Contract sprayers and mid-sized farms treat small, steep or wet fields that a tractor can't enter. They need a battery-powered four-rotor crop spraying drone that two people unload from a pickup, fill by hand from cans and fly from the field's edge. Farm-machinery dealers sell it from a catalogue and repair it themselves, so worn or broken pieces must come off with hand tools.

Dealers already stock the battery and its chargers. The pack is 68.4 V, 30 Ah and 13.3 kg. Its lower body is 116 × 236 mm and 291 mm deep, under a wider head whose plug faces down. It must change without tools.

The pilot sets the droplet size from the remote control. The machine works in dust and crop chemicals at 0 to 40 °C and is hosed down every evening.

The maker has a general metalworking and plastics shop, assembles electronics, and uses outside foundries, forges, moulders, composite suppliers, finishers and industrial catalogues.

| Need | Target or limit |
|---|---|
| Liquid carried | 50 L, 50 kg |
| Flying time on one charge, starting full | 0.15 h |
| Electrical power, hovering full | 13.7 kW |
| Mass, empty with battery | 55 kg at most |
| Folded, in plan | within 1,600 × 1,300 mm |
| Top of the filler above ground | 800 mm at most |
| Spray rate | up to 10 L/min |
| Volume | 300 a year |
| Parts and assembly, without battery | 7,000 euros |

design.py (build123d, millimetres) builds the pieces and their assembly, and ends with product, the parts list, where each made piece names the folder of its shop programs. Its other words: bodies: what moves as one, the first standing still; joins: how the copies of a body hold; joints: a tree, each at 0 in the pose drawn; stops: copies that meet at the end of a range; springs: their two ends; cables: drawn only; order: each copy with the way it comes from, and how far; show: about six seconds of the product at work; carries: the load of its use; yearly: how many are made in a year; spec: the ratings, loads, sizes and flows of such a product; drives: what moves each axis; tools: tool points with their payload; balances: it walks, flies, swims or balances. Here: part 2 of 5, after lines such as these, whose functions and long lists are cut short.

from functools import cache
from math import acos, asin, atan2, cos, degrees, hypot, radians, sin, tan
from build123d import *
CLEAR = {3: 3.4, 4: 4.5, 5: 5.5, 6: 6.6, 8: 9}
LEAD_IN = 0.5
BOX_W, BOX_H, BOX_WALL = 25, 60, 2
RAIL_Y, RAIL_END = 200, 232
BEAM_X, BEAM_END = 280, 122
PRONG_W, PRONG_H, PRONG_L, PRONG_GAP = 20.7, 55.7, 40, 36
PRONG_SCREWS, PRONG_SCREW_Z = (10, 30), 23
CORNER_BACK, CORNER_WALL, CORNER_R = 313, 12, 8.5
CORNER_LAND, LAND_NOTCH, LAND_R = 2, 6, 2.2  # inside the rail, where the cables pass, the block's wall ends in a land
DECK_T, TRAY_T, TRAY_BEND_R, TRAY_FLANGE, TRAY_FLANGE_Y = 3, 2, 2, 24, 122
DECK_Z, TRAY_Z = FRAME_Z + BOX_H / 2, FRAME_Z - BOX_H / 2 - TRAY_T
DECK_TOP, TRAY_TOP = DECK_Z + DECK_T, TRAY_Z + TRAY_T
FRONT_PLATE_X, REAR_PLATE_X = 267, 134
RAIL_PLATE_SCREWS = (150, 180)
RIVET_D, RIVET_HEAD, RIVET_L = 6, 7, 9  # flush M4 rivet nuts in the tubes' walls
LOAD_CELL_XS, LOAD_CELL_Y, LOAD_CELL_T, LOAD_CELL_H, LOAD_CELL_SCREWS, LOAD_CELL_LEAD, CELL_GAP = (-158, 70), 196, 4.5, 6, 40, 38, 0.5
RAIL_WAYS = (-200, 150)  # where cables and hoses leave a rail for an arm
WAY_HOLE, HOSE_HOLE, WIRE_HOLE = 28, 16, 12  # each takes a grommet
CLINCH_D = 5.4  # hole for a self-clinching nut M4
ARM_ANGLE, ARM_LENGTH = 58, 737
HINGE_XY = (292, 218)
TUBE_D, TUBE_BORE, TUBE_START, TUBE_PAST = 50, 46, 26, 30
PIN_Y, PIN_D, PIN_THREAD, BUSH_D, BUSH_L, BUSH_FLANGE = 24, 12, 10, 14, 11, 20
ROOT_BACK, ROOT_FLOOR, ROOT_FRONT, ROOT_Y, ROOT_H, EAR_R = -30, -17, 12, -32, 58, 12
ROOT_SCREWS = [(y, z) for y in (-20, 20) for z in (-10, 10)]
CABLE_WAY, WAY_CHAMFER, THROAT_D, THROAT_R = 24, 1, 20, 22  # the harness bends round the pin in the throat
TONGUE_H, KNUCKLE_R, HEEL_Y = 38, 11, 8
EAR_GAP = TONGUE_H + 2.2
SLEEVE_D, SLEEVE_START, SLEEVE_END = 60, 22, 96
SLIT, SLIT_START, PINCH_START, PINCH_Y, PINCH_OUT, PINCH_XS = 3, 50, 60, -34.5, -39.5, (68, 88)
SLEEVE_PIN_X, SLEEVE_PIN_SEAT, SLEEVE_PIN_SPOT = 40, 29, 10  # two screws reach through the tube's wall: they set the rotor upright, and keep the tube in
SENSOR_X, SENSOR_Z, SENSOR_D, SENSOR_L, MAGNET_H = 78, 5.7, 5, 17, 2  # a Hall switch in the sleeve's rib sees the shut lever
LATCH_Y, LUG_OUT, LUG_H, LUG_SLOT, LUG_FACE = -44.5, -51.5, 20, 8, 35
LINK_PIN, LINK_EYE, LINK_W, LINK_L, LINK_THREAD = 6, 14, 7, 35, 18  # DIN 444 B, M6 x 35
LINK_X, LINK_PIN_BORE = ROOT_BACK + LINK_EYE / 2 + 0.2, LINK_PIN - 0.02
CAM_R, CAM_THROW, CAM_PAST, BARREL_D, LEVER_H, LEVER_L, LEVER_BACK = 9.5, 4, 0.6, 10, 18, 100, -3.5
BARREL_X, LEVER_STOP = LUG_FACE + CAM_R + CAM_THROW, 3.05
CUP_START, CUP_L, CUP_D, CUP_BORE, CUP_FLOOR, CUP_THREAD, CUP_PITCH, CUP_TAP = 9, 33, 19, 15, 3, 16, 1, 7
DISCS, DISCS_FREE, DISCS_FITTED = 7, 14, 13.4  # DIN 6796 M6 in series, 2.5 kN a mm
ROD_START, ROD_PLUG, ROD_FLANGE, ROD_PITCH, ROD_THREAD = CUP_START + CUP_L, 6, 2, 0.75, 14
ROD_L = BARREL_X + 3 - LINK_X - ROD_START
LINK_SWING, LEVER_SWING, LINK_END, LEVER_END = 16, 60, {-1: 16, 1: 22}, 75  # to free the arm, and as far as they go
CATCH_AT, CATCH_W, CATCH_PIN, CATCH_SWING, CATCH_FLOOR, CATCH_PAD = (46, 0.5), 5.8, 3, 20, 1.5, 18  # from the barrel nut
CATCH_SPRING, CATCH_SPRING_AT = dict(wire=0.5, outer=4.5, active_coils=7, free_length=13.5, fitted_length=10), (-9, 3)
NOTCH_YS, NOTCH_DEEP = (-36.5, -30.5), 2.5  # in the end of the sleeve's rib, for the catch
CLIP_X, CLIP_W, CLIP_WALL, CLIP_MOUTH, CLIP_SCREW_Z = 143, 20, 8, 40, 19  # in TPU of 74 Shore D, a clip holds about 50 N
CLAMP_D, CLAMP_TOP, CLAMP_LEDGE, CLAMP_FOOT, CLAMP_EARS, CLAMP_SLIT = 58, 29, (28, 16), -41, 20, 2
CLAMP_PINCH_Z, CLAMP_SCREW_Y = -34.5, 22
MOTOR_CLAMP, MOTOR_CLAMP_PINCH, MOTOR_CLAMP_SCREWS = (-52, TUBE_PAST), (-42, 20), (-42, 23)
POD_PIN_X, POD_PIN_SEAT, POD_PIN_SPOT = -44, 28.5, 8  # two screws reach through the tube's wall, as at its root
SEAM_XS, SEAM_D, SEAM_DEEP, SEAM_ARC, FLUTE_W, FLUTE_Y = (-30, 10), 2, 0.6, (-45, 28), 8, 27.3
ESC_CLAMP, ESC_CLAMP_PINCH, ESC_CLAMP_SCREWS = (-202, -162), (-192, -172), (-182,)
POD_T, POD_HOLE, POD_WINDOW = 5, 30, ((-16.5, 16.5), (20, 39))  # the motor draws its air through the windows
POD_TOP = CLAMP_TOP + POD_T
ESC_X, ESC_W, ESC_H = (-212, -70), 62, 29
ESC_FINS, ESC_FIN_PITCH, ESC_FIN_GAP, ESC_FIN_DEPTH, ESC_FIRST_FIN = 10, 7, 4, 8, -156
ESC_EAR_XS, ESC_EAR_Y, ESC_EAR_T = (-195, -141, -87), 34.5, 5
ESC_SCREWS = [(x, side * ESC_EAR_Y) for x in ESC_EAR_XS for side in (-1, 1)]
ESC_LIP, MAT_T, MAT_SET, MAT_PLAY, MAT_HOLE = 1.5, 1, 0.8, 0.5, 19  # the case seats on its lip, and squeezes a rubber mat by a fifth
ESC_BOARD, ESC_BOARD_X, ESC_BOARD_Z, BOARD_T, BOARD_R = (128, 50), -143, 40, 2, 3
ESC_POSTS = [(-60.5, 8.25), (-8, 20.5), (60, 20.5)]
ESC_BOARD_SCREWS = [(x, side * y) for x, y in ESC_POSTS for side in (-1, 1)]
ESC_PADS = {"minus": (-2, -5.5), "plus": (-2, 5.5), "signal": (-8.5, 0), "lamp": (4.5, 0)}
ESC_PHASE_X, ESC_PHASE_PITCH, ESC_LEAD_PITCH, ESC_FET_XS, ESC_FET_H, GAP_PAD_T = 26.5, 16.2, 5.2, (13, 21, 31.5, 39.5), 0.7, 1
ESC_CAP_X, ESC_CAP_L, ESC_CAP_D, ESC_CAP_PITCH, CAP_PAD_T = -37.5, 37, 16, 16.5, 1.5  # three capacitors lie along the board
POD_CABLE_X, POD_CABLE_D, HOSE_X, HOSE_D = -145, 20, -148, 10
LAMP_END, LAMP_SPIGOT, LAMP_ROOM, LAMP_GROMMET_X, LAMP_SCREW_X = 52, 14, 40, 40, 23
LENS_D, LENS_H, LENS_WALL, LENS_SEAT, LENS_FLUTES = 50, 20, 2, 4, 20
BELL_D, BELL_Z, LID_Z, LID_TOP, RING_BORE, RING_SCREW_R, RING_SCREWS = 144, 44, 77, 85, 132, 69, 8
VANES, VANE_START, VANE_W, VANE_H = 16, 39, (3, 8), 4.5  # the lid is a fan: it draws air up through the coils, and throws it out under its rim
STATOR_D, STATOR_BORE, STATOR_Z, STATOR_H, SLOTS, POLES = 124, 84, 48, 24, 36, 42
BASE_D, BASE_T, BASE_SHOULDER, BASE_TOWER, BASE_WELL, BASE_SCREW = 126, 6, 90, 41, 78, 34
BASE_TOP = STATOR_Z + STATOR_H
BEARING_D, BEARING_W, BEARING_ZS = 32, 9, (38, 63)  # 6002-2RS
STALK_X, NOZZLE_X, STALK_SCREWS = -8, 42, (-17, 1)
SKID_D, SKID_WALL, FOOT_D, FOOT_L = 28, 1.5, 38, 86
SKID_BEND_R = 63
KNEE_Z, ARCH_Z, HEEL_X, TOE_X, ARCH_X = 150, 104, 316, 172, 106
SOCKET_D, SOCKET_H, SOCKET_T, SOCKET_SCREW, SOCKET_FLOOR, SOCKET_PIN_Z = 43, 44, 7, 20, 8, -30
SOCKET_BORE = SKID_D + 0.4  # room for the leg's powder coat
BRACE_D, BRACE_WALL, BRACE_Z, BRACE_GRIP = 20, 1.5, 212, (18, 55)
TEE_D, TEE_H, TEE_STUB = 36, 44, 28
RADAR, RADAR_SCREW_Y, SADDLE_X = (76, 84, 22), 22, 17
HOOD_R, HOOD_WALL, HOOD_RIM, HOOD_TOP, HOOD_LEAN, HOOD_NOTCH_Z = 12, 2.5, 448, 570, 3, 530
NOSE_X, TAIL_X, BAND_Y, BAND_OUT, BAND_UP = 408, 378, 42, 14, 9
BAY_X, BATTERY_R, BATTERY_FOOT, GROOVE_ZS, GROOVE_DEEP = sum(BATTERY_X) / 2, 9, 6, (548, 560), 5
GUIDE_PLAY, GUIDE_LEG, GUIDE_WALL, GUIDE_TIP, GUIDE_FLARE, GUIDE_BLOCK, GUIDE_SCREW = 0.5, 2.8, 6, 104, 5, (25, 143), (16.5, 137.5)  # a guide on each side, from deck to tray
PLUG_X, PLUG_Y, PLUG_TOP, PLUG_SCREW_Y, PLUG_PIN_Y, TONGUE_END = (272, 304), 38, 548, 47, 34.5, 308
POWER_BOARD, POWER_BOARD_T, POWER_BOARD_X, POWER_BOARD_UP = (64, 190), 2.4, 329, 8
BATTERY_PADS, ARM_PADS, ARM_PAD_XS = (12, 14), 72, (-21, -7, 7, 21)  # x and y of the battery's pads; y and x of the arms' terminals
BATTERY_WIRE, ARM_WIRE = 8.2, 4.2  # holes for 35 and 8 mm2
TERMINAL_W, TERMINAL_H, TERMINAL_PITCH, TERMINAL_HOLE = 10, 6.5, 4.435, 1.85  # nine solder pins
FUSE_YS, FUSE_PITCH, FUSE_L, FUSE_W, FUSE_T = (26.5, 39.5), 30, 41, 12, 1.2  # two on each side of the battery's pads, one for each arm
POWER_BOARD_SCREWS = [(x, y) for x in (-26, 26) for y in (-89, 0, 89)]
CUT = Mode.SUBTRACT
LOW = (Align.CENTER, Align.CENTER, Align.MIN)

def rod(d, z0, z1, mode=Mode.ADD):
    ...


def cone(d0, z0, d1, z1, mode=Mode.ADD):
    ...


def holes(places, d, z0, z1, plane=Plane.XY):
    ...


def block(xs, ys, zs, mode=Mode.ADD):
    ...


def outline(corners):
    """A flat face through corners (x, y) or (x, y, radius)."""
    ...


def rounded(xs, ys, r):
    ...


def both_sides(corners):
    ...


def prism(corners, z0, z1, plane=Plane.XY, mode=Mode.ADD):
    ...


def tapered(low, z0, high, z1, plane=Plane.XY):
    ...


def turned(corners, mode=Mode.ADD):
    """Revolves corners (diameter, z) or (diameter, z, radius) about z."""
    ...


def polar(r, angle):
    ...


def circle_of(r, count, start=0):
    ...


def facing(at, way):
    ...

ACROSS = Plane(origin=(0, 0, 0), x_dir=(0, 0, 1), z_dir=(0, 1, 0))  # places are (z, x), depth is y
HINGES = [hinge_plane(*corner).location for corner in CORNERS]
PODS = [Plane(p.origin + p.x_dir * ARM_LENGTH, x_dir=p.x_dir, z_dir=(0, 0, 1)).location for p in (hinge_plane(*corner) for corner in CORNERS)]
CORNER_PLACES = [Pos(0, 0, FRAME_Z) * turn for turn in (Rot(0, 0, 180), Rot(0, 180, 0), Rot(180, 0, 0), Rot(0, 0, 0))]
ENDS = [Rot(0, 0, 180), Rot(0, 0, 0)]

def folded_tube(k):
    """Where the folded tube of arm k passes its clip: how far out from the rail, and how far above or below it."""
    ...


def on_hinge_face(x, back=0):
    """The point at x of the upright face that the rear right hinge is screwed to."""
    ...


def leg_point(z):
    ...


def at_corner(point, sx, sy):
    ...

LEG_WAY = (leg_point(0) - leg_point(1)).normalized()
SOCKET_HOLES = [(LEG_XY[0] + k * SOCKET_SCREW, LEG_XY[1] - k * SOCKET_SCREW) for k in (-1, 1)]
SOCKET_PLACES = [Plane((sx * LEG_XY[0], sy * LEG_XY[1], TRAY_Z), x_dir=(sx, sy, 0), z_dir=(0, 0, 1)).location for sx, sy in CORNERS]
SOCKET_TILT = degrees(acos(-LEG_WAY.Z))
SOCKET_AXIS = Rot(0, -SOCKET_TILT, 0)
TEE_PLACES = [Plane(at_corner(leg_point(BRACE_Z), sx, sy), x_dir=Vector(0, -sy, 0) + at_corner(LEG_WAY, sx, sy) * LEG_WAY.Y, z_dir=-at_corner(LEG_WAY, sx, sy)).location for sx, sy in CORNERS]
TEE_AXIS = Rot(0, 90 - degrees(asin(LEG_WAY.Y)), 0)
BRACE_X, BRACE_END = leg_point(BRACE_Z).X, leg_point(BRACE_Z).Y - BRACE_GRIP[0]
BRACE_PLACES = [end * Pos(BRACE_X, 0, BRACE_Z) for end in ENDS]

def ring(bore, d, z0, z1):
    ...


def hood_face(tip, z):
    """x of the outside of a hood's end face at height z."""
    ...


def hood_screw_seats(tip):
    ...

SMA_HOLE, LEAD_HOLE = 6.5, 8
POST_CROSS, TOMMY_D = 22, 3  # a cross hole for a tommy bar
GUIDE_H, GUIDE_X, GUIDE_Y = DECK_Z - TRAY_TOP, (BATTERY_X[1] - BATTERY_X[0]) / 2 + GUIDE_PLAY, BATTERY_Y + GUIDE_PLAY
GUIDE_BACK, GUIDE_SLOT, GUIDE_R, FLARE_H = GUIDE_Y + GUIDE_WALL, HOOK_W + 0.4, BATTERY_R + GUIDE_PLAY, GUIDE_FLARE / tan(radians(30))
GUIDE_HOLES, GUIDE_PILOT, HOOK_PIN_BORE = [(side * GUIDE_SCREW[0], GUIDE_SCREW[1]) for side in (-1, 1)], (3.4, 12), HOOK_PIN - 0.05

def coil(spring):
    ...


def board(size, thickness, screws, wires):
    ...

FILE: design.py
def make_power_board():
    pads = [(x, side * ARM_PADS) for x in ARM_PAD_XS for side in (1, -1)] + [(end * FUSE_PITCH / 2, side * y) for end in (1, -1) for y in FUSE_YS for side in (1, -1)]
    pins = [(x + i * TERMINAL_PITCH, y + j * TERMINAL_PITCH) for x, y in pads for i in (-1, 0, 1) for j in (-1, 0, 1)]
    return board(POWER_BOARD, POWER_BOARD_T, POWER_BOARD_SCREWS, [(BATTERY_WIRE, [(BATTERY_PADS[0], side * BATTERY_PADS[1]) for side in (1, -1)]), (TERMINAL_HOLE, pins)])


def make_controller_board():
    return board(ESC_BOARD, BOARD_T, ESC_BOARD_SCREWS, [(ARM_WIRE, [ESC_PADS["plus"], ESC_PADS["minus"]])])


def make_radar():
    w, h, t = RADAR
    with BuildPart() as p:
        prism(rounded((-h / 2 - 8, h / 2 + 8), (-w / 2 - 4, w / 2 + 4), 7), 0, 5)
        add(tapered(rounded((-h / 2, h / 2), (-w / 2, w / 2), 7), 5, rounded((2 - h / 2, h / 2 - 2), (2 - w / 2, w / 2 - 2), 6), t))
        holes([(x, y) for x in (-h / 2 - 4, h / 2 + 4) for y in (4 - w / 2, w / 2 - 4)], 4, 0, 5)
        holes([(0, -RADAR_SCREW_Y), (0, RADAR_SCREW_Y)], 4, 0, 10)
    return p.part


# ---- Frame ----

def prong_screws(end, walls):
    return [facing((side * (end - x), wall * BOX_W / 2, z), (0, wall, 0)) for wall in walls for side in (-1, 1) for x in PRONG_SCREWS for z in (-PRONG_SCREW_Z, PRONG_SCREW_Z)]


RAIL_SCREWS, BEAM_SCREWS = prong_screws(RAIL_END, (1, -1)), prong_screws(BEAM_END, (1,))


def box_tube(end, screws):
    prism(rounded((-BOX_W / 2, BOX_W / 2), (-BOX_H / 2, BOX_H / 2), BOX_WALL), -end, end, Plane.YZ)
    block((-end, end), (BOX_WALL - BOX_W / 2, BOX_W / 2 - BOX_WALL), (BOX_WALL - BOX_H / 2, BOX_H / 2 - BOX_WALL), CUT)
    holes(screws, CLEAR[5], -BOX_WALL, 0)


def top_and_bottom(xs, y=0):
    return [facing((x, y, side * BOX_H / 2), (0, 0, side)) for side in (1, -1) for x in xs]


LOAD_CELL_HOLES = [x + side * LOAD_CELL_SCREWS / 2 for x in LOAD_CELL_XS for side in (1, -1)]
RAIL_RIVETS = [*top_and_bottom(RAIL_PLATE_SCREWS), *top_and_bottom(LOAD_CELL_HOLES, LOAD_CELL_Y - RAIL_Y),
               *(facing((x, BOX_W / 2, z), (0, 1, 0)) for x in (-CLIP_X, CLIP_X) for z in (-CLIP_SCREW_Z, CLIP_SCREW_Z))]
RAIL_HOLES = [*top_and_bottom([x + LOAD_CELL_LEAD for x in LOAD_CELL_XS]), *top_and_bottom(LOAD_CELL_XS, LOAD_CELL_Y - RAIL_Y)]  # for the cells' leads and the tank's screws
BEAM_RIVETS = top_and_bottom((-PLUG_SCREW_Y, PLUG_SCREW_Y))


def rivet_holes(places):
    with Locations(*places):
        CounterSinkHole(RIVET_D / 2, RIVET_HEAD / 2, BOX_WALL + 1, 90)


def make_rivet_nut():  # drawn without its bulge
    with BuildPart() as p:
        turned([(4, -RIVET_L), (RIVET_D, -RIVET_L), (RIVET_D, (RIVET_D - RIVET_HEAD) / 2), (RIVET_HEAD, 0), (4, 0)])
    return p.part


def make_clinch_nut():
    with BuildPart() as p:
        turned([(4, -0.9), (CLINCH_D, -0.9), (CLINCH_D, 0), (7.9, 0), (7.9, 2), (4, 2)])
    return p.part


def open_grommet(hole):
    """For a hole in a 2 mm wall, whose face is z = 0"""
    with BuildPart() as p:
        turned([(hole - 3, -3.2), (hole - 0.5, -3.2), (hole + 1.5, -2), (hole + 0.3, -2), (hole + 0.3, 0), (hole + 2.5, 0), (hole + 2.5, 1), (hole - 3, 1)])
    return p.part


def make_rail():
    with BuildPart() as p:
        box_tube(RAIL_END, RAIL_SCREWS)
        rivet_holes(RAIL_RIVETS)
        holes(RAIL_HOLES, WIRE_HOLE, -BOX_WALL, 0)
        holes([(0, x) for x in RAIL_WAYS], WAY_HOLE, -BOX_W, 0, ACROSS)
    return p.part


def make_beam():
    with BuildPart() as p:
        box_tube(BEAM_END, BEAM_SCREWS)
        rivet_holes(BEAM_RIVETS)
    return p.part


def hinge_face(k):
    """The face that hinge k is screwed to, in its corner block's coordinates."""
    return CORNER_PLACES[k].inverse() * HINGES[k] * Pos(ROOT_BACK, 0, 0) * Plane.YZ.location


CORNER_SLOT = Plane((*on_hinge_face(HINGE_XY[0], CORNER_WALL), 0), x_dir=(0, 0, 1), z_dir=(*polar(-1, ARM_ANGLE), 0))
LAND_Y = RAIL_Y + PRONG_W / 2 - CORNER_LAND
LAND_X = CORNER_SLOT.origin.X - (LAND_Y - CORNER_SLOT.origin.Y) * tan(radians(ARM_ANGLE))


def corner_block(k):
    """Two pairs of prongs go into a rail and a beam; the cables pass between them."""
    w = PRONG_W / 2
    rail_tip, beam_tip = RAIL_END - PRONG_L, BEAM_END - PRONG_L
    c, s = polar(1, ARM_ANGLE)
    face_x = HINGE_XY[0] + (ROOT_BACK - (RAIL_Y + w - HINGE_XY[1]) * s) / c
    with BuildPart() as p:
        prism([(rail_tip, RAIL_Y - w, 2), (rail_tip, RAIL_Y + w, 2), (face_x, RAIL_Y + w), (*on_hinge_face(CORNER_BACK), 2), (CORNER_BACK, BEAM_END + 10, 6),
               (BEAM_X + w, BEAM_END + 10, CORNER_R), (BEAM_X + w, beam_tip, 2), (BEAM_X - w, beam_tip, 2), (BEAM_X - w, 156, 20), (RAIL_END + 15, RAIL_Y - w, 10)], -BOX_H / 2, BOX_H / 2)
        for side in (1, -1):
            block((0, RAIL_END), (BEAM_END, 300), (side * PRONG_H / 2, side * BOX_H), CUT)
            block((RAIL_END, 400), (0, BEAM_END), (side * PRONG_H / 2, side * BOX_H), CUT)
            holes(SOCKET_HOLES, 6, side * BOX_H / 2, side * PRONG_GAP / 2)
        with Locations(CORNER_SLOT):
            block((-PRONG_GAP / 2, PRONG_GAP / 2), (-200, 200), (0, 200), CUT)
        prism(rounded((-PRONG_GAP / 2, PRONG_GAP / 2), (LAND_X - LAND_NOTCH, LAND_X), LAND_R), LAND_Y - LEAD_IN, RAIL_Y + w, ACROSS, CUT)
        face = hinge_face(k)
        holes([face], CABLE_WAY, -CORNER_WALL, 0)
        holes([face * Pos(at) for at in ROOT_SCREWS], 6, -CORNER_WALL, 0)
        holes([(z, RAIL_END - x) for z in (-PRONG_SCREW_Z, PRONG_SCREW_Z) for x in PRONG_SCREWS], 5, RAIL_Y - w, RAIL_Y + w, ACROSS)
        holes([(BEAM_END - y, z) for z in (-PRONG_SCREW_Z, PRONG_SCREW_Z) for y in PRONG_SCREWS], 5, BEAM_X - w, BEAM_X + w, Plane.YZ)
    return p.part


def make_front_left_block():
    return corner_block(0)


def make_front_right_block():
    return corner_block(1)


def make_rear_left_block():
    return corner_block(2)


def make_rear_right_block():
    return corner_block(3)


def plate_outline(tip, rear):
    """The plan of a deck or tray, x counted away from the middle, out to tip."""
    start = [(REAR_PLATE_X, RAIL_Y + BOX_W / 2, 4), (RAIL_END + 10, RAIL_Y + BOX_W / 2, 4)] if rear else [(FRONT_PLATE_X, 148, 10), (251, 172, 10), (*on_hinge_face(251, 1), 4)]
    return both_sides([*start, (*on_hinge_face(322, 1), 10), (tip - 28, 158, 10), (tip, TRAY_FLANGE_Y)])


def plate_holes(t, rear, deck):
    pairs = lambda places: [(x, side * y) for x, y in places for side in (1, -1)]
    holes(pairs(SOCKET_HOLES), CLEAR[6], 0, t)
    holes(pairs([(BEAM_X, PLUG_SCREW_Y)]), CLEAR[4], 0, t)
    if rear:
        holes(pairs([(x, RAIL_Y) for x in RAIL_PLATE_SCREWS]), CLEAR[4], 0, t)
        holes(pairs([(BAY_X + x, y) for x, y in GUIDE_HOLES]), CLEAR[4], 0, t)
        x, y = (GUIDE_X + GUIDE_LEG, GUIDE_Y + GUIDE_FLARE) if deck else (GUIDE_X + 1.5, GUIDE_Y + 1.5)
        prism(rounded((BAY_X - x, BAY_X + x), (-y, y), GUIDE_R + 1.5), 0, t, mode=CUT)
        if deck:
            prism(rounded((BAY_X - GUIDE_SLOT / 2 - 1, BAY_X + GUIDE_SLOT / 2 + 1), (0, GUIDE_BLOCK[1] + 1), 1.5), 0, t, mode=CUT)
        for side in (1, -1):
            prism(rounded((162, 238), (side * 150, side * 184), 8), 0, t, mode=CUT)


def make_front_deck():
    with BuildPart() as p:
        prism(plate_outline(NOSE_X - 22, False), 0, DECK_T)
        plate_holes(DECK_T, False, True)
        prism(rounded(LEAD_SLOT, (-120, 120), 6), 0, DECK_T, mode=CUT)
    return p.part


def make_rear_deck():
    with BuildPart() as p:
        prism(plate_outline(TAIL_X - 14, True), 0, DECK_T)
        plate_holes(DECK_T, True, True)
        prism(rounded((PLUG_X[1], TAIL_X - 22), (-115, 115), 8), 0, DECK_T, mode=CUT)  # for the leads, and a driver to the arms' terminals
    return p.part


def tray_bend_x(tip):
    """Where a tray's flat ends, so that its flange lies against the inside of the hood."""
    return hood_face(tip, TRAY_TOP + TRAY_BEND_R) - (HOOD_WALL + TRAY_T + TRAY_BEND_R) / cos(radians(HOOD_LEAN))


TRAY_HOSE_HOLE, TRAY_LEAD_HOLE, LEAD_SLOT = (338, 132), (342, 112), (294, 310)


def tray(tip, rear):
    bend = Vector(tray_bend_x(tip), 0, TRAY_T + TRAY_BEND_R)
    with BuildPart() as p:
        prism(plate_outline(bend.X, rear), 0, TRAY_T)
        plate_holes(TRAY_T, rear, False)
        edge = Plane.YZ.offset(bend.X) * outline([(-TRAY_FLANGE_Y, 0), (TRAY_FLANGE_Y, 0), (TRAY_FLANGE_Y, TRAY_T), (-TRAY_FLANGE_Y, TRAY_T)])
        revolve(edge, Axis(bend, (0, -1, 0)), 90 + HOOD_LEAN)
        with Locations(Pos(bend) * Rot(0, -HOOD_LEAN, 0)):
            block((TRAY_BEND_R, TRAY_BEND_R + TRAY_T), (-TRAY_FLANGE_Y, TRAY_FLANGE_Y), (0, TRAY_FLANGE))
        holes([Pos(0, 0, -TRAY_Z) * at for at in hood_screw_seats(tip)], CLINCH_D, -6, 0)
        if rear:
            holes([(POWER_BOARD_X + x, y) for x, y in POWER_BOARD_SCREWS], 4.2, 0, TRAY_T)
            holes([TRAY_LEAD_HOLE], WIRE_HOLE, 0, TRAY_T)
        else:
            holes([(TRAY_HOSE_HOLE[0], side * TRAY_HOSE_HOLE[1]) for side in (1, -1)], HOSE_HOLE, 0, TRAY_T)
            prism(rounded(LEAD_SLOT, (-84, 26), 6), 0, TRAY_T, mode=CUT)
    return p.part


def make_front_tray():
    return tray(NOSE_X, False)


def make_rear_tray():
    return tray(TAIL_X, True)


CLIP_DRAFT, CLIP_PLAY = 1, 0.1


def arm_clip(k):
    """x along the rail, y out from its face. A soft jaw on a foot, braced by a web."""
    y, z = folded_tube(k)
    bore, wall, half = TUBE_D / 2 + CLIP_PLAY, CLIP_WALL, CLIP_W / 2
    draft = half * tan(radians(CLIP_DRAFT))

    def foot(g):
        return [(g, 26 - g), (wall - g, 26 - g), (wall - g, z + 14), (y - bore - 1.5 - g, z + 8), (y - bore - 1.5 - g, z + g), (g, z + 10 + g)]

    def mouth(g):
        return [(y, z - CLIP_MOUTH / 2 - g), (y + 16, z - CLIP_MOUTH / 2 - g), (y + 36, z - 32 - g), (y + 36, z + 32 + g), (y + 16, z + CLIP_MOUTH / 2 + g), (y, z + CLIP_MOUTH / 2 + g)]

    with BuildPart() as p:
        for side in (1, -1):
            with Locations(Plane((0, y, z), z_dir=(side, 0, 0))):
                Cone(bore + wall, bore + wall - draft, half, align=LOW)
            add(tapered(foot(0), 0, foot(draft), side * half, Plane.YZ))
        prism([(wall - 1, -CLIP_SCREW_Z - 6), (y - 8, z + bore + 2), (y - bore - 2, z + 8), (wall - 1, z + 12)], -1.5, 1.5, Plane.YZ)
        for side in (1, -1):
            with Locations(Plane((0, y, z), z_dir=(side, 0, 0))):
                Cone(bore, bore + draft, half, align=LOW, mode=CUT)
            add(tapered(mouth(0), 0, mouth(draft), side * half, Plane.YZ), mode=CUT)
        holes([(side * CLIP_SCREW_Z, 0) for side in (1, -1)], CLEAR[4], -1, wall + 1, ACROSS)
    return p.part


def make_front_clip():
    return arm_clip(2)


def make_rear_clip():
    return arm_clip(0)


# ---- Landing gear ----

def skid_corners():
    def at(x, z):
        return Vector(x, leg_point(z).Y, z)

    floor = FOOT_D / 2
    half = [leg_point(TRAY_Z) + LEG_WAY * SOCKET_FLOOR, leg_point(KNEE_Z), at(HEEL_X, floor), at(TOE_X, floor), at(ARCH_X, ARCH_Z)]
    return half + [at_corner(point, -1, 1) for point in half[::-1]]


def foot_x():
    """The middle of the straight that a foot lies on."""
    points = skid_corners()
    heel, toe = (SKID_BEND_R * tan(radians((points[k] - points[k - 1]).get_angle(points[k + 1] - points[k])) / 2) for k in (2, 3))
    return (HEEL_X - heel + TOE_X + toe) / 2


def leg_pin(sx):
    """The cross bolt of the right skid's front (-1) or rear (1) socket."""
    return SOCKET_PLACES[2 + sx] * SOCKET_AXIS * Pos(0, 0, SOCKET_PIN_Z) * Rot(0, 90, 0)


def make_skid():
    points = skid_corners()
    with BuildPart() as p:
        with BuildLine() as path:
            FilletPolyline(*points, radius=SKID_BEND_R)
        with BuildSketch(Plane(points[0], z_dir=LEG_WAY)):
            Circle(SKID_D / 2)
            Circle(SKID_D / 2 - SKID_WALL, mode=CUT)
        sweep(path=path.wire())
        holes([leg_pin(-1), leg_pin(1)], CLEAR[5], -SKID_D, SKID_D)
    return p.part


def make_foot():
    return ring(SKID_D, FOOT_D, -FOOT_L / 2, FOOT_L / 2)


SOCKET_EAR, SOCKET_SPOT = SOCKET_SCREW * 2 ** 0.5, 19


def make_leg_socket():
    middle = (SOCKET_H + SOCKET_FLOOR) / 2 * tan(radians(SOCKET_TILT))
    with BuildPart() as p:
        prism(rounded((-9, 9), (-SOCKET_EAR - 8, SOCKET_EAR + 8), 8), -SOCKET_T, 0)
        with Locations((middle, 0)):
            rod(SOCKET_D, -SOCKET_H, 0)
        fillet([e for e in p.edges().filter_by(Axis.Z) if abs(e.length - SOCKET_T) < 0.1 and abs(e.center().Y) < SOCKET_D / 2], 6.5)
        holes([SOCKET_AXIS], SOCKET_BORE, -SOCKET_H - 10, -SOCKET_FLOOR)
        holes([(0, -SOCKET_EAR), (0, SOCKET_EAR)], CLEAR[6], -SOCKET_T, 0)
        pin = SOCKET_AXIS * Pos(0, 0, SOCKET_PIN_Z) * Rot(0, 90, 0)
        holes([pin], 5, -SOCKET_D, 0)
        holes([pin], CLEAR[5], 0, SOCKET_D)
        holes([pin], 10, SOCKET_SPOT, SOCKET_D)
    return p.part


TEE_PINCH, TEE_EAR, TEE_PIN, TEE_SPOT, TEE_GAP = (-TEE_D / 2 - 5, (-11, 11)), 5, 42, 13, 1


def tee_rooms(reach):
    """The rooms for the leg and the brace."""
    return [Solid.make_cylinder(SKID_D / 2, 2 * reach, Plane.XY.offset(-reach)), Solid.make_cylinder(BRACE_D / 2, reach, Plane(TEE_AXIS))]


def tee_shell(side):
    """z along the leg. Two shells, drawn together by three bolts, grip the leg and the brace."""
    (x, zs), h, end = TEE_PINCH, TEE_H / 2, BRACE_GRIP[1]
    bolt = TEE_AXIS * Pos(0, 0, TEE_PIN) * Rot(-90 * side, 0, 0)
    with BuildPart() as p:
        turned([(0, -h), (SKID_D - 1, -h), (TEE_D, 1.5 - h), (TEE_D, h - 1.5), (SKID_D - 1, h), (0, h)])
        with Locations(TEE_AXIS):
            rod(TEE_STUB, 0, end - 1.5)
            cone(TEE_STUB, end - 1.5, BRACE_D - 1, end)
        add(tapered(rounded((x - 5.5, -10), (-17, 17), 5), 0, rounded((x - 5.3, -10), (-16.8, 16.8), 5), -side * TEE_EAR, Plane.XZ))
        block((-60, 90), (side * TEE_GAP / 2, -side * 30), (-60, 60), CUT)
        add(tee_rooms(60), mode=CUT)
        holes([bolt], 9, TEE_SPOT, TEE_STUB)
        holes([bolt], CLEAR[4], 0, TEE_STUB)
        holes([(x, z) for z in zs], CLEAR[4], -TEE_EAR, TEE_EAR, Plane.XZ)
    return p.part


def make_left_tee_shell():
    return tee_shell(1)


def make_right_tee_shell():
    return tee_shell(-1)


def make_brace():
    with BuildPart() as p:
        with Locations(Plane.XZ):
            rod(BRACE_D, -BRACE_END, BRACE_END)
            rod(BRACE_D - 2 * BRACE_WALL, -BRACE_END, BRACE_END, CUT)
        holes([(-RADAR_SCREW_Y, 0), (RADAR_SCREW_Y, 0)], CLEAR[4], -BRACE_D, BRACE_D, Plane.YZ)
        holes([BRACE_PLACES[1].inverse() * tee * TEE_AXIS * Pos(0, 0, TEE_PIN) * Rot(90, 0, 0) for tee in TEE_PLACES[2:]], CLEAR[4], -BRACE_D, BRACE_D)
    return p.part


def make_radar_saddle():
    with BuildPart() as p:
        block((5, SADDLE_X), (-RADAR_SCREW_Y - 8, RADAR_SCREW_Y + 8), (-12, 12))
        holes([(0, 0)], BRACE_D, -40, 40, Plane.XZ)
        holes([(-RADAR_SCREW_Y, 0), (RADAR_SCREW_Y, 0)], CLEAR[4], 0, SADDLE_X, Plane.YZ)
    return p.part


# ---- Arm hinge and latch: x along the arm, y toward the fold, z along the pin ----

ROOT_COUNTERBORE = 6.5


def cable_way(deep):
    rod(CABLE_WAY, -deep, 0, CUT)
    cone(CABLE_WAY, -WAY_CHAMFER, CABLE_WAY + 2 * WAY_CHAMFER, 0, CUT)


def make_hinge_fork():
    h, y1 = ROOT_H / 2, PIN_Y + EAR_R
    with BuildPart() as p:
        prism([(ROOT_Y, -h, 14), (y1, -h, 8), (y1, h, 8), (ROOT_Y, h, 14), (ROOT_Y, LUG_H / 2, 4.5), (LUG_OUT, LUG_H / 2, 3), (LUG_OUT, -LUG_H / 2, 3), (ROOT_Y, -LUG_H / 2, 4.5)],
              ROOT_BACK, ROOT_FRONT, Plane.YZ)
        prism([(ROOT_BACK, LUG_OUT), (ROOT_FLOOR, LUG_OUT), (ROOT_FLOOR, ROOT_Y - 5), (-8, ROOT_Y - 5), (ROOT_FRONT, -12, 12), (ROOT_FRONT, y1, EAR_R), (ROOT_BACK, y1)], -h, h, mode=Mode.INTERSECT)
        block((ROOT_FLOOR, ROOT_FRONT), (LUG_OUT, y1), (-EAR_GAP / 2, EAR_GAP / 2), CUT)
        block((ROOT_BACK, ROOT_FLOOR), (LUG_OUT, LATCH_Y + LINK_EYE / 2 + 1.5), (-LUG_SLOT / 2, LUG_SLOT / 2), CUT)
        holes([(0, PIN_Y)], PIN_D, -h, h)
        holes([(LINK_X, LATCH_Y)], LINK_PIN_BORE, -h, h)
        with Locations(facing((ROOT_FLOOR, 0, 0), (1, 0, 0))):
            cable_way(ROOT_FLOOR - ROOT_BACK)
        holes(ROOT_SCREWS, CLEAR[6], ROOT_BACK, ROOT_FLOOR, Plane.YZ)
        holes(ROOT_SCREWS, 11, ROOT_FLOOR - ROOT_COUNTERBORE, ROOT_FLOOR, Plane.YZ)
    return p.part


RIB_R, NECK_R, SENSOR_HOLE = 8.5, 5.5, SENSOR_D + 0.1
SLEEVE_PINS = [facing((SLEEVE_PIN_X, 0, side * SLEEVE_PIN_SEAT), (0, 0, side)) for side in (1, -1)]
SENSOR_PLACE = facing((SENSOR_X, PINCH_OUT, SENSOR_Z), (0, -1, 0))


def make_arm_sleeve():
    r, h = SLEEVE_D / 2, TONGUE_H / 2
    knuckle, shoulder = PIN_Y + KNUCKLE_R, (r * r - h * h) ** 0.5 - 0.5
    with BuildPart() as p:
        with BuildSketch(Plane.YZ.offset(SLEEVE_START)) as s:
            Circle(r)
            add(outline(rounded((LUG_OUT, 0), (-LUG_H / 2, LUG_H / 2), 2)))
            fillet([v for v in s.vertices() if abs(hypot(v.X, v.Y) - r) < 0.01 and v.X < 0], RIB_R)
        extrude(amount=SLEEVE_END - SLEEVE_START)
        prism([(ROOT_FLOOR, 2 - r, 1), (ROOT_FLOOR, HEEL_Y), (-KNUCKLE_R, PIN_Y - 8, NECK_R), (-KNUCKLE_R, knuckle, KNUCKLE_R), (KNUCKLE_R, knuckle, KNUCKLE_R), (KNUCKLE_R, shoulder - NECK_R, NECK_R),
               (SLEEVE_START, shoulder - NECK_R, NECK_R), (SLEEVE_START, shoulder), (SLEEVE_START, -shoulder), (SLEEVE_START, NECK_R - shoulder, NECK_R),
               (SLEEVE_START - 10, NECK_R - shoulder, NECK_R), (SLEEVE_START - 24, 2 - r)], -h, h)
        block((LUG_FACE, SLEEVE_END), (LUG_OUT, PINCH_OUT), (-h, h), CUT)
        block((LUG_FACE, PINCH_START), (LUG_OUT, -r - 1), (-h, h), CUT)
        block((SLEEVE_START, LUG_FACE), (LUG_OUT, LATCH_Y + 4), (-LUG_SLOT / 2, LUG_SLOT / 2), CUT)
        holes([(0, 0)], TUBE_D, TUBE_START, SLEEVE_END, Plane.YZ)
        with Locations(facing((ROOT_FLOOR, 0, 0), (-1, 0, 0))):
            cable_way(TUBE_START - ROOT_FLOOR)
        t = THROAT_D / 2
        throat = Plane((0, PIN_Y, 0), x_dir=(-1, 0, 0), z_dir=(0, 1, 0)) * outline([(THROAT_R - t, -t, t), (THROAT_R + 8, -t), (THROAT_R + 8, t), (THROAT_R - t, t, t)])
        revolve(throat, Axis((0, PIN_Y, 0), (0, 0, 1)), 90, mode=CUT)
        holes([SENSOR_PLACE], SENSOR_HOLE, -SENSOR_L - 2, 0)
        block((SLEEVE_END - NOTCH_DEEP, SLEEVE_END), NOTCH_YS, (-h, h), CUT)
        holes(SLEEVE_PINS, SLEEVE_PIN_SPOT, 0, 2)
        holes(SLEEVE_PINS, 5, -6, 0)
        prism(rounded((SLIT_START, SLEEVE_END + 5), (-SLIT / 2, SLIT / 2), SLIT / 2), 20, -LUG_OUT, Plane.XZ, CUT)
        holes([(0, PIN_Y)], BUSH_D, -h, h)
        holes([(x, PINCH_Y) for x in PINCH_XS], 7.5, LUG_H / 2, h)
        holes([(x, PINCH_Y) for x in PINCH_XS], CLEAR[4], 0, LUG_H / 2)
        holes([(x, PINCH_Y) for x in PINCH_XS], 4, -h, 0)
    return p.part


PIN_HEAD, PIN_SHANK, PIN_RELIEF, PIN_TAIL = (18, 4), PIN_D - 0.04, 7.8, 13


def make_hinge_pin():
    h, d = ROOT_H / 2, PIN_SHANK
    with BuildPart() as p:
        turned([(0, -h - PIN_TAIL), (PIN_THREAD - 2, -h - PIN_TAIL), (PIN_THREAD, 1 - h - PIN_TAIL), (PIN_THREAD, -h - 1), (PIN_RELIEF, -h - 1), (PIN_RELIEF, 1.5 - h), (d - 1, 1.5 - h),
                (d, 2 - h), (d, h), (PIN_HEAD[0], h), (PIN_HEAD[0], h + PIN_HEAD[1] - 1), (PIN_HEAD[0] - 2, h + PIN_HEAD[1]), (0, h + PIN_HEAD[1])])
        block((-10, 10), (-1, 1), (h + PIN_HEAD[1] - 2, h + PIN_HEAD[1]), CUT)
    return p.part


def make_hinge_bush():
    with BuildPart() as p:
        turned([(PIN_D, -BUSH_L), (BUSH_D, -BUSH_L), (BUSH_D, 0), (BUSH_FLANGE, 0), (BUSH_FLANGE, 1), (PIN_D, 1)])
    return p.part


def make_eye_bolt():
    with BuildPart() as p:
        rod(LINK_EYE, -LINK_W / 2, LINK_W / 2)
        with Locations(Plane.YZ):
            rod(6, 3, LINK_L)
        rod(LINK_PIN + 0.05, -4, 4, CUT)
    return p.part


def make_disc_springs():
    high = DISCS_FITTED / DISCS
    with BuildPart() as p:
        inner, outer = (6.4, 7), (14, 13.4)
        ends = [((inner, outer)[k % 2], (outer, inner)[k % 2], k * high) for k in range(DISCS)]
        for low, top, z in ends:
            turned([(low[0], z), (low[1], z), (top[0], z + high - 1.5), (top[0], z + high), (top[1], z + high), (low[0], z + 1.5)])
    return p.part


CUP_HOLE, CUP_CROSS = 6.4, 22


def make_spring_cup():
    """The eye bolt's nut pulls on its floor through the disc springs."""
    with BuildPart() as p:
        turned([(CUP_HOLE, 0), (CUP_D - 2, 0), (CUP_D, 1), (CUP_D, CUP_L), (CUP_THREAD, CUP_L), (CUP_THREAD, CUP_L - CUP_TAP), (CUP_BORE, CUP_L - CUP_TAP), (CUP_BORE, CUP_FLOOR), (CUP_HOLE, CUP_FLOOR)])
        holes([(0, CUP_CROSS)], TOMMY_D, 0, CUP_D, Plane.XZ)  # for a pin spanner, and a drain
    return p.part


ROD_RELIEF = 14.4


def make_latch_rod():
    """Its plug shuts the spring cup. Its fine thread in the barrel nut sets the latch, and takes threadlocker."""
    with BuildPart() as p:
        turned([(0, -ROD_PLUG), (CUP_THREAD - 1.2, -ROD_PLUG), (CUP_THREAD, 0.6 - ROD_PLUG), (CUP_THREAD, -1.5), (ROD_RELIEF, -1.5), (ROD_RELIEF, 0), (CUP_D, 0), (CUP_D, ROD_FLANGE - LEAD_IN),
                (CUP_D - 1, ROD_FLANGE), (7, ROD_FLANGE), (6, ROD_FLANGE + LEAD_IN), (6, ROD_L - LEAD_IN), (5, ROD_L), (0, ROD_L)])
    return p.part

def make_barrel_nut():
    d, h = BARREL_D - 0.06, LEVER_H / 2
    with BuildPart() as p:
        turned([(0, -h), (d - 1, -h), (d, LEAD_IN - h), (d, h - LEAD_IN), (d - 1, h), (0, h)])
        holes([(0, 0)], 6, -d, d, Plane.YZ)
    return p.part


CATCH_SLOT, CATCH_SLOT_R, CATCH_CHANNEL, CATCH_THROUGH, CATCH_PIN_BORE = CATCH_W + 0.2, 2.2, -24, (-6, 10.5), CATCH_PIN - 0.02
CATCH_SEAT = Pos(CATCH_AT) * facing((*CATCH_SPRING_AT, 0), (0, -1, 0))


def make_latch_lever():
    """About its barrel nut. The cam's crest lies just past the rod's line, so the pull holds it shut."""
    h, rest, (x, y) = LEVER_H / 2, PINCH_OUT - LATCH_Y, CATCH_AT
    with BuildPart() as p:
        with Locations((-CAM_THROW, -CAM_PAST)):
            rod(2 * CAM_R, -h, h)
        prism([(-2, -9.8), (24, LEVER_BACK, 30), (66, LEVER_BACK, 30), (LEVER_L, 6, 2.5), (LEVER_L - 1.5, 12, 2.5), (58, rest, 20), (10, rest, 4.5), (-1, 8.3)], -h, h)
        with Locations(Rot(0, 0, LEVER_END - 90)):
            block((-25, LEVER_STOP), (-25, 25), (-LUG_SLOT / 2, LUG_SLOT / 2), CUT)  # the slot's floor stops the open lever on the rod
        rod(BARREL_D, -h, h, CUT)
        for start, floor in ((CATCH_CHANNEL, y + CATCH_FLOOR), (CATCH_THROUGH[0], rest + 1)):
            prism(rounded((x + start, x + CATCH_THROUGH[1]), (-CATCH_SLOT / 2, CATCH_SLOT / 2), CATCH_SLOT_R), -floor, 10, Plane.XZ, CUT)
        holes([CATCH_SEAT], CATCH_SPRING["outer"] + 0.5, 0, 3)
        holes([CATCH_AT], CATCH_PIN_BORE, -h, h)
        holes([Pos(-BARREL_X, -LATCH_Y) * SENSOR_PLACE], SENSOR_HOLE, 0, MAGNET_H + 0.1)
    return p.part


def make_latch_catch():
    """About its pin in the lever. Its tooth snaps under the lip of the sleeve's rib, in line with the pin; a thumb on its pad frees it."""
    lip, back, pad = NOTCH_YS[0] - LATCH_Y - CATCH_AT[1] + 0.3, LEVER_BACK - CATCH_AT[1], -10
    x, seat_y = CATCH_SPRING_AT[0], CATCH_SPRING_AT[1] - CATCH_SPRING["fitted_length"]
    heel = (CATCH_FLOOR - CATCH_PAD * sin(radians(CATCH_SWING))) / cos(radians(CATCH_SWING))  # meets the channel's floor at the end of the swing
    with BuildPart() as p:
        prism([(-CATCH_PAD, heel), (x - 3.4, heel), (x - 3.4, seat_y, 1.1), (x + 3.4, seat_y, 1.1), (x + 3.4, -1.5), (-2.5, 2.8, 2), (2.1, 3.4, 1.1), (2.1, lip, 1.1), (-0.5, lip), (-0.5, lip + 0.8),
               (3.5, lip + 4.6), (5.5, lip + 4.6, 1), (5.5, back, 1.1), (13.5, back), (13.5, back - 2.5, 1), (0, pad + 2, 6), (-6, pad, 6), (-CATCH_PAD, pad, 1.5)], -CATCH_W / 2, CATCH_W / 2)
        rod(CATCH_PIN + 0.1, -CATCH_W / 2, CATCH_W / 2, CUT)
    return p.part


def make_catch_spring():
    return coil(CATCH_SPRING)


def plug(d, z0, z1):
    with BuildPart() as p:
        rod(d, z0, z1)
    return p.part


LAMP_SCREW = facing((LAMP_SCREW_X, -CLAMP_D / 2, 0), (0, -1, 0))
POD_PINS = [facing((POD_PIN_X, side * POD_PIN_SEAT, 0), (0, side, 0)) for side in (-1, 1)]


def arm_tube(k):
    """The holes at its root are turned by the roll of its hinge."""
    root = PODS[k].inverse() * HINGES[k]
    with BuildPart() as p:
        with Locations(Plane.YZ):
            rod(TUBE_D, TUBE_START - ARM_LENGTH, TUBE_PAST)
            rod(TUBE_BORE, TUBE_START - ARM_LENGTH, TUBE_PAST, CUT)
        holes([(POD_CABLE_X, 0)], POD_CABLE_D, 0, TUBE_D)
        holes([LAMP_SCREW], CLEAR[3], -10, 0)
        holes(POD_PINS, 4.1, -10, 0)
        holes([root * at for at in SLEEVE_PINS], 5.1, -10, 0)
        holes([root * SENSOR_PLACE], SENSOR_D + 0.5, -SENSOR_L - 4, 0)
        prism(rounded((HOSE_X - 12, HOSE_X + 22), (-7, 7), 7), -TUBE_D, 0, mode=CUT)  # for the hose; a drain on the front arms
    return p.part


def make_front_left_arm_tube():
    return arm_tube(0)


def make_front_right_arm_tube():
    return arm_tube(1)


def make_rear_left_arm_tube():
    return arm_tube(2)


def make_rear_right_arm_tube():
    return arm_tube(3)


# ---- Pod ----

def clamp_section():
    """The extrusion, before it is slit."""
    with BuildSketch() as s:
        Circle(CLAMP_D / 2)
        add(outline(rounded((-CLAMP_LEDGE[0], CLAMP_LEDGE[0]), (CLAMP_LEDGE[1], CLAMP_TOP + 5), 1.5)))
        add(outline(rounded((-CLAMP_EARS / 2, CLAMP_EARS / 2), (CLAMP_FOOT, 0), 2)))
        fillet([v for v in s.vertices() if abs(hypot(v.X, v.Y) - CLAMP_D / 2) < 0.01 and abs(v.Y) > 1], 1)
        with Locations((0, CLAMP_TOP + 5)):
            Rectangle(CLAMP_D, 10, mode=CUT)
        Circle(TUBE_D / 2, mode=CUT)
    return s.sketch


CLAMP_TAP_DEEP = 8


def clamp(xs, pinch, screws):
    section = clamp_section()
    with BuildPart() as p:
        extrude(Plane.YZ.offset(xs[0]) * section, xs[1] - xs[0], (1, 0, 0))
        block(xs, (-CLAMP_SLIT / 2, CLAMP_SLIT / 2), (CLAMP_FOOT, 0), CUT)
        holes([(x, CLAMP_PINCH_Z) for x in pinch], 5, -CLAMP_EARS / 2, 0, Plane.XZ)
        holes([(x, CLAMP_PINCH_Z) for x in pinch], CLEAR[5], 0, CLAMP_EARS / 2, Plane.XZ)
        holes([(x, side * CLAMP_SCREW_Y) for x in screws for side in (1, -1)], 4, CLAMP_TOP - CLAMP_TAP_DEEP, CLAMP_TOP)
    return p.part


SEAM_R = CLAMP_D / 2 + SEAM_D / 2 - SEAM_DEEP


def seam():
    """What a ball mill takes out of one side of the motor clamp."""
    ends = [Vector(0, *polar(SEAM_R, angle)) for angle in SEAM_ARC]
    ways = [Vector(1, 0, 0).cross(end) for end in ends]
    with BuildPart() as p:
        revolve(Face(Wire.make_circle(SEAM_D / 2, Plane(ends[0], x_dir=ends[0], z_dir=ways[0]))), Axis.X, SEAM_ARC[1] - SEAM_ARC[0])
        with Locations(Plane(ends[0], x_dir=ends[0], z_dir=-ways[0]), Plane(ends[1], x_dir=ends[1], z_dir=ways[1])):
            Sphere(SEAM_D / 2, 0, 90, align=None)
    return p.part


def make_motor_clamp():
    body, groove = clamp(MOTOR_CLAMP, MOTOR_CLAMP_PINCH + STALK_SCREWS, MOTOR_CLAMP_SCREWS), seam()
    with BuildPart() as p:
        add(body)
        holes([LAMP_SCREW], CLEAR[3], -10, 0)
        holes(POD_PINS, POD_PIN_SPOT, 0, 2)
        holes(POD_PINS, 4, -6, 0)
        with Locations(*[Pos(x, 0) * end for x in SEAM_XS for end in ENDS]):
            add(groove, mode=CUT)
    return p.part


def make_controller_clamp():
    body = clamp(ESC_CLAMP, ESC_CLAMP_PINCH, ESC_CLAMP_SCREWS)
    with BuildPart() as p:
        add(body)
        for x in ESC_CLAMP_PINCH:
            for side in (1, -1):
                block((x - FLUTE_W / 2, x + FLUTE_W / 2), (side * FLUTE_Y, side * CLAMP_D), (-CLAMP_TOP, CLAMP_TOP), CUT)
    return p.part


POD_CLAMP_HOLES = [(x, side * CLAMP_SCREW_Y) for x in (*MOTOR_CLAMP_SCREWS, *ESC_CLAMP_SCREWS) for side in (1, -1)]
BASE_HOLES = [(x, y) for x in (-BASE_SCREW, BASE_SCREW) for y in (-BASE_SCREW, BASE_SCREW)]
BOARD_HOLES = [(ESC_BOARD_X + x, y) for x, y in ESC_BOARD_SCREWS]


def esc_ears():
    """The corners of the ears along one side of the case, and of the plate under it."""
    w, out = ESC_W / 2, ESC_EAR_Y + 4
    return [corner for x in ESC_EAR_XS for corner in ((x - 8, w, 4.5), (x - 3.5, out, 4), (x + 3.5, out, 4), (x + 8, w, 4.5))]


def make_pod_plate():
    w, r = ESC_W / 2, BASE_SCREW + 10
    with BuildPart() as p:
        prism(both_sides([(ESC_X[0], w, 6), *esc_ears(), (-r - 13, w, 10), (-r, r, 10), (r, r, 12)]), CLAMP_TOP, POD_TOP)
        holes([(0, 0)], POD_HOLE, CLAMP_TOP, POD_TOP)
        for side in (1, -1):
            prism(rounded(POD_WINDOW[0], [side * y for y in POD_WINDOW[1]], 7), CLAMP_TOP, POD_TOP, mode=CUT)
        holes([(POD_CABLE_X, 0)], POD_CABLE_D, CLAMP_TOP, POD_TOP)
        holes(BASE_HOLES, CLEAR[5], CLAMP_TOP, POD_TOP)
        holes(ESC_SCREWS, 3, CLAMP_TOP, POD_TOP)
        with Locations(*[(x, y, POD_TOP) for x, y in POD_CLAMP_HOLES]):
            CounterSinkHole(CLEAR[4] / 2, 4.6, POD_T, 90)
    return p.part


ESC_TOP, ESC_SLOPES, ESC_LEAD_SLOT, ESC_EDGE = POD_TOP + ESC_H, (12, 21), (18, 7), 5
ESC_SIDE = [(ESC_X[0], POD_TOP), (ESC_X[1], POD_TOP), (ESC_X[1], ESC_TOP - ESC_SLOPES[1]), (ESC_X[1] - ESC_SLOPES[1], ESC_TOP), (ESC_X[0] + ESC_SLOPES[0], ESC_TOP),
            (ESC_X[0], ESC_TOP - ESC_SLOPES[0])]
ESC_BOARD_TOP, PHASE_D, PHASE_Z = ESC_BOARD_Z + BOARD_T, 4.8, ESC_BOARD_Z - 2.5
ESC_SINK_Z, GAP_PAD_X = ESC_BOARD_TOP + ESC_FET_H + GAP_PAD_T, (ESC_BOARD_X + ESC_FET_XS[0] - 4, ESC_BOARD_X + ESC_FET_XS[-1] + 4)
ESC_CEILING, ESC_CAP_XS = ESC_BOARD_TOP + ESC_CAP_D + CAP_PAD_T, [ESC_BOARD_X + ESC_CAP_X + side * ESC_CAP_L / 2 for side in (-1, 1)]
ESC_POCKET_X, ESC_POCKET_Y = [ESC_BOARD_X + side * (ESC_BOARD[0] / 2 + 0.5) for side in (-1, 1)], ESC_BOARD[1] / 2 + 0.5


def mat_outline(inset):
    return rounded((ESC_X[0] + inset, ESC_X[1] - inset), (inset - ESC_W / 2, ESC_W / 2 - inset), 6 - inset)


def esc_rooms():
    """What each room of the case holds, the level that it starts from, its ceiling and its plan."""
    (x0, x1), y, r = ESC_POCKET_X, ESC_POCKET_Y, 3.2
    (a, ay), (b, by), (c, cy) = ((ESC_BOARD_X + px, py) for px, py in ESC_POSTS)
    inboard = [(x0, ay - 3.5, r), (a + r, ay - 3.5, 3), (a + r, ay + 3.5, 3), (x0, ay + 3.5, r), (x0, y, r), (b - 4, y, r), (b - 4, by - 4, 3), (b + 4, by - 4, 3), (b + 4, y, r)]
    outboard = [(c - 4, y, r), (c - 4, cy - 4, 3), (x1, cy - 4, r)]
    return [("board", POD_TOP + MAT_SET, ESC_BOARD_TOP, rounded((x0, x1), (-y, y), r)), ("transistors", ESC_BOARD_TOP, ESC_SINK_Z, both_sides(inboard + outboard)),
            ("shunts", ESC_SINK_Z, ESC_BOARD_TOP + 5, both_sides([(GAP_PAD_X[1], y, r), *outboard])), ("small parts", ESC_SINK_Z, ESC_BOARD_TOP + 10, both_sides([*inboard, (GAP_PAD_X[0], y, r)])),
            ("capacitors", ESC_BOARD_TOP + 10, ESC_CEILING, rounded((ESC_CAP_XS[0] - 1, ESC_CAP_XS[1] + 1), (-y, y), r))]


def make_controller_case():
    """The speed controller's heat sink; its board hangs on six posts, with the transistors' metal cans and the capacitors against gap pads."""
    w = ESC_W / 2
    with BuildPart() as p:
        prism(ESC_SIDE, -w, w, Plane.XZ)
        prism(mat_outline(0), POD_TOP, ESC_TOP, mode=Mode.INTERSECT)
        prism([(-w, POD_TOP), (w, POD_TOP), (w, ESC_TOP - ESC_EDGE), (w - ESC_EDGE, ESC_TOP), (ESC_EDGE - w, ESC_TOP), (-w, ESC_TOP - ESC_EDGE)], *ESC_X, Plane.YZ, Mode.INTERSECT)
        prism(both_sides([(ESC_X[0], w, 6), *esc_ears(), (ESC_X[1], w, 6)]), POD_TOP, POD_TOP + ESC_EAR_T)
        with Locations(*[(ESC_FIRST_FIN + k * ESC_FIN_PITCH, 0) for k in range(ESC_FINS)]):
            block((-ESC_FIN_GAP / 2, ESC_FIN_GAP / 2), (-w, w), (ESC_TOP - ESC_FIN_DEPTH, ESC_TOP), CUT)
        prism(mat_outline(ESC_LIP), POD_TOP, POD_TOP + MAT_SET, mode=CUT)
        for _, start, ceiling, corners in esc_rooms():
            prism(corners, start, ceiling, mode=CUT)
        block((ESC_POCKET_X[1] - 1, ESC_X[1]), (-ESC_LEAD_SLOT[0] / 2, ESC_LEAD_SLOT[0] / 2), (POD_TOP, POD_TOP + ESC_LEAD_SLOT[1]), CUT)
        holes(ESC_SCREWS, CLEAR[3], POD_TOP, POD_TOP + ESC_EAR_T)
        holes(BOARD_HOLES, 3, ESC_BOARD_TOP, ESC_BOARD_TOP + 5)
    return p.part


def make_case_gasket():
    """It shuts the case's rim, and the screw holes in the plate under it."""
    with BuildPart() as p:
        prism(mat_outline(ESC_LIP + MAT_PLAY), 0, MAT_T)
        holes([(POD_CABLE_X, 0)], MAT_HOLE, 0, MAT_T)
    return p.part


ESC_LEADS = {"minus": 6.3, "plus": 6.3, "signal": 4, "lamp": 2.5}


def make_sealing_insert():
    """It is squeezed into the plate and the tube, and grips each lead."""
    with BuildPart() as p:
        turned([(0, 20.5), (POD_CABLE_D - 1, 20.5), (POD_CABLE_D + 0.6, 22), (POD_CABLE_D + 0.6, POD_TOP), (0, POD_TOP)])
        for name, (x, y) in ESC_PADS.items():
            holes([(ESC_BOARD_X + x - POD_CABLE_X, y)], ESC_LEADS[name], 0, POD_TOP)
    return p.part


def make_lead_seal():
    """Sealant round the phase leads: it shuts their slot, and keeps their pull off the solder."""
    with BuildPart() as p:
        block((ESC_POCKET_X[1], ESC_X[1] - ESC_LIP - MAT_PLAY), (-ESC_LEAD_SLOT[0] / 2, ESC_LEAD_SLOT[0] / 2), (POD_TOP + MAT_T, POD_TOP + ESC_LEAD_SLOT[1]))
        holes([(k * ESC_LEAD_PITCH, PHASE_Z) for k in (-1, 0, 1)], PHASE_D, *ESC_X, Plane.YZ)
    return p.part


def make_gap_pad():  # 1.25 thick, drawn as the board squeezes it
    with BuildPart() as p:
        block(GAP_PAD_X, (-ESC_PHASE_PITCH - 6, ESC_PHASE_PITCH + 6), (ESC_SINK_Z - GAP_PAD_T, ESC_SINK_Z))
    return p.part


def make_capacitor_pad():  # 2.5 thick, drawn as the capacitors squeeze it
    with BuildPart() as p:
        block((ESC_CAP_XS[0] + 2, ESC_CAP_XS[1] - 2), (-ESC_CAP_PITCH - 5, ESC_CAP_PITCH + 5), (ESC_CEILING - CAP_PAD_T, ESC_CEILING))
    return p.part


LAMP_FLOOR = LAMP_END - 8


def make_lamp_housing():
    """z along the tube."""
    d = TUBE_BORE - 0.2
    with BuildPart() as p:
        turned([(LAMP_ROOM, TUBE_PAST - LAMP_SPIGOT), (d - 1, TUBE_PAST - LAMP_SPIGOT), (d, TUBE_PAST - LAMP_SPIGOT + LEAD_IN), (d, TUBE_PAST), (CLAMP_D - 3, TUBE_PAST),
                (CLAMP_D - 1, TUBE_PAST + 1), (CLAMP_D - 1, LAMP_END - 1), (CLAMP_D - 3, LAMP_END), (LENS_D + 0.3, LAMP_END), (LENS_D + 0.3, LAMP_END - LENS_SEAT),
                (LAMP_ROOM + 4, LAMP_END - LENS_SEAT), (LAMP_ROOM + 4, LAMP_FLOOR + 2), (LAMP_ROOM, LAMP_FLOOR + 2)])
        holes([(0, LAMP_GROMMET_X)], LEAD_HOLE, 0, CLAMP_D, Plane.XZ)
        holes([(0, LAMP_SCREW_X)], 3, -CLAMP_D, 0, Plane.YZ)
    return p.part


def make_lamp():
    with BuildPart() as p:
        rod(LAMP_ROOM + 3.8, 0, 1.6)
        with PolarLocations(12, 6):
            block((-2.5, 2.5), (-2.5, 2.5), (1.6, 3.2))
    return p.part


def lens_skin(inset):
    d = LENS_D - 2 * inset
    return [(d, 0), (d - 1.5, LENS_H - inset, 5 - inset), (0, LENS_H - inset)]


def make_lens():
    with BuildPart() as p:
        turned([*lens_skin(0), *lens_skin(LENS_WALL)[::-1]])
        with PolarLocations(LENS_D / 2 + 1.6, LENS_FLUTES, 180 / LENS_FLUTES):
            cone(4.6, LENS_SEAT + 1, 6, LENS_H, CUT)
    return p.part


def make_grommet():
    with BuildPart() as p:
        turned([(4, -10.5), (LEAD_HOLE - 1, -10.5), (LEAD_HOLE + 1.2, -9.1), (LEAD_HOLE + 0.3, -9.1), (LEAD_HOLE + 0.3, 0), (13, 0), (12, 12), (7, 24), (4, 24)])
    return p.part


# ---- Motor ----

BASE_VENTS, BASE_LEAD_SLOT = [polar(30, side * angle) for side in (1, -1) for angle in (72, 108)], 16


def make_motor_base():
    low, high = BEARING_ZS[0] + BEARING_W, BEARING_ZS[1]
    flange, bore = POD_TOP + BASE_T, BEARING_D - 0.02
    with BuildPart() as p:
        turned([(BEARING_D + 1, POD_TOP), (BASE_D, POD_TOP), (BASE_D, flange), (BASE_SHOULDER, flange), (BASE_SHOULDER, STATOR_Z), (STATOR_BORE - 0.04, STATOR_Z),
                (STATOR_BORE - 0.04, BASE_TOP - LEAD_IN), (STATOR_BORE - 1, BASE_TOP), (BEARING_D + 1, BASE_TOP), (bore, BASE_TOP - LEAD_IN), (bore, high),
                (BEARING_D - 4, high), (BEARING_D - 4, low), (bore, low), (bore, POD_TOP + LEAD_IN)])
        turned([(BASE_TOWER, flange - 1), (BASE_WELL, flange - 1), (BASE_WELL, BASE_TOP), (BASE_TOWER, BASE_TOP)], CUT)
        holes(BASE_VENTS, 14, POD_TOP, flange)
        holes(BASE_HOLES, 5, POD_TOP, flange)
        holes([at for at in circle_of(BASE_D / 2 - 7, 24, 7.5) if at[0] > -52 and all(hypot(at[0] - x, at[1] - y) > 10.5 for x, y in BASE_HOLES)], 9, POD_TOP, flange)
        prism(rounded((-BASE_D, -BASE_SHOULDER / 2 - 2), (-BASE_LEAD_SLOT / 2, BASE_LEAD_SLOT / 2), 6.5), POD_TOP, flange, mode=CUT)
    return p.part


def make_stator():
    with BuildPart() as p:
        with BuildSketch(Plane.XY.offset(STATOR_Z)):
            Circle(STATOR_D / 2)
            with PolarLocations(STATOR_D / 2, SLOTS, 180 / SLOTS):
                Rectangle(28, 2, mode=CUT)
        extrude(amount=STATOR_H)
        with PolarLocations(STATOR_D / 2 - 8, SLOTS):
            block((-5.5, 5.5), (-3, 3), (STATOR_Z - 3.5, BASE_TOP + 3.5))
        rod(STATOR_BORE, STATOR_Z, BASE_TOP, CUT)
    return p.part


RING_HOLES = circle_of(RING_SCREW_R, RING_SCREWS, 180 / RING_SCREWS)


def make_magnet_ring():
    with BuildPart() as p:
        turned([(RING_BORE, BELL_Z), (BELL_D - 3, BELL_Z), (BELL_D, BELL_Z + 1.5), (BELL_D, LID_Z), (RING_BORE, LID_Z)])
        with PolarLocations(RING_BORE / 2, POLES):
            block((-3.2, 0.5), (-3.8, 3.8), (STATOR_Z, BASE_TOP))
        holes(RING_HOLES, 3, LID_Z - 9, LID_Z)
    return p.part


LID_SPIGOT_Z, LID_WEB = LID_Z - 2, LID_Z + VANE_H
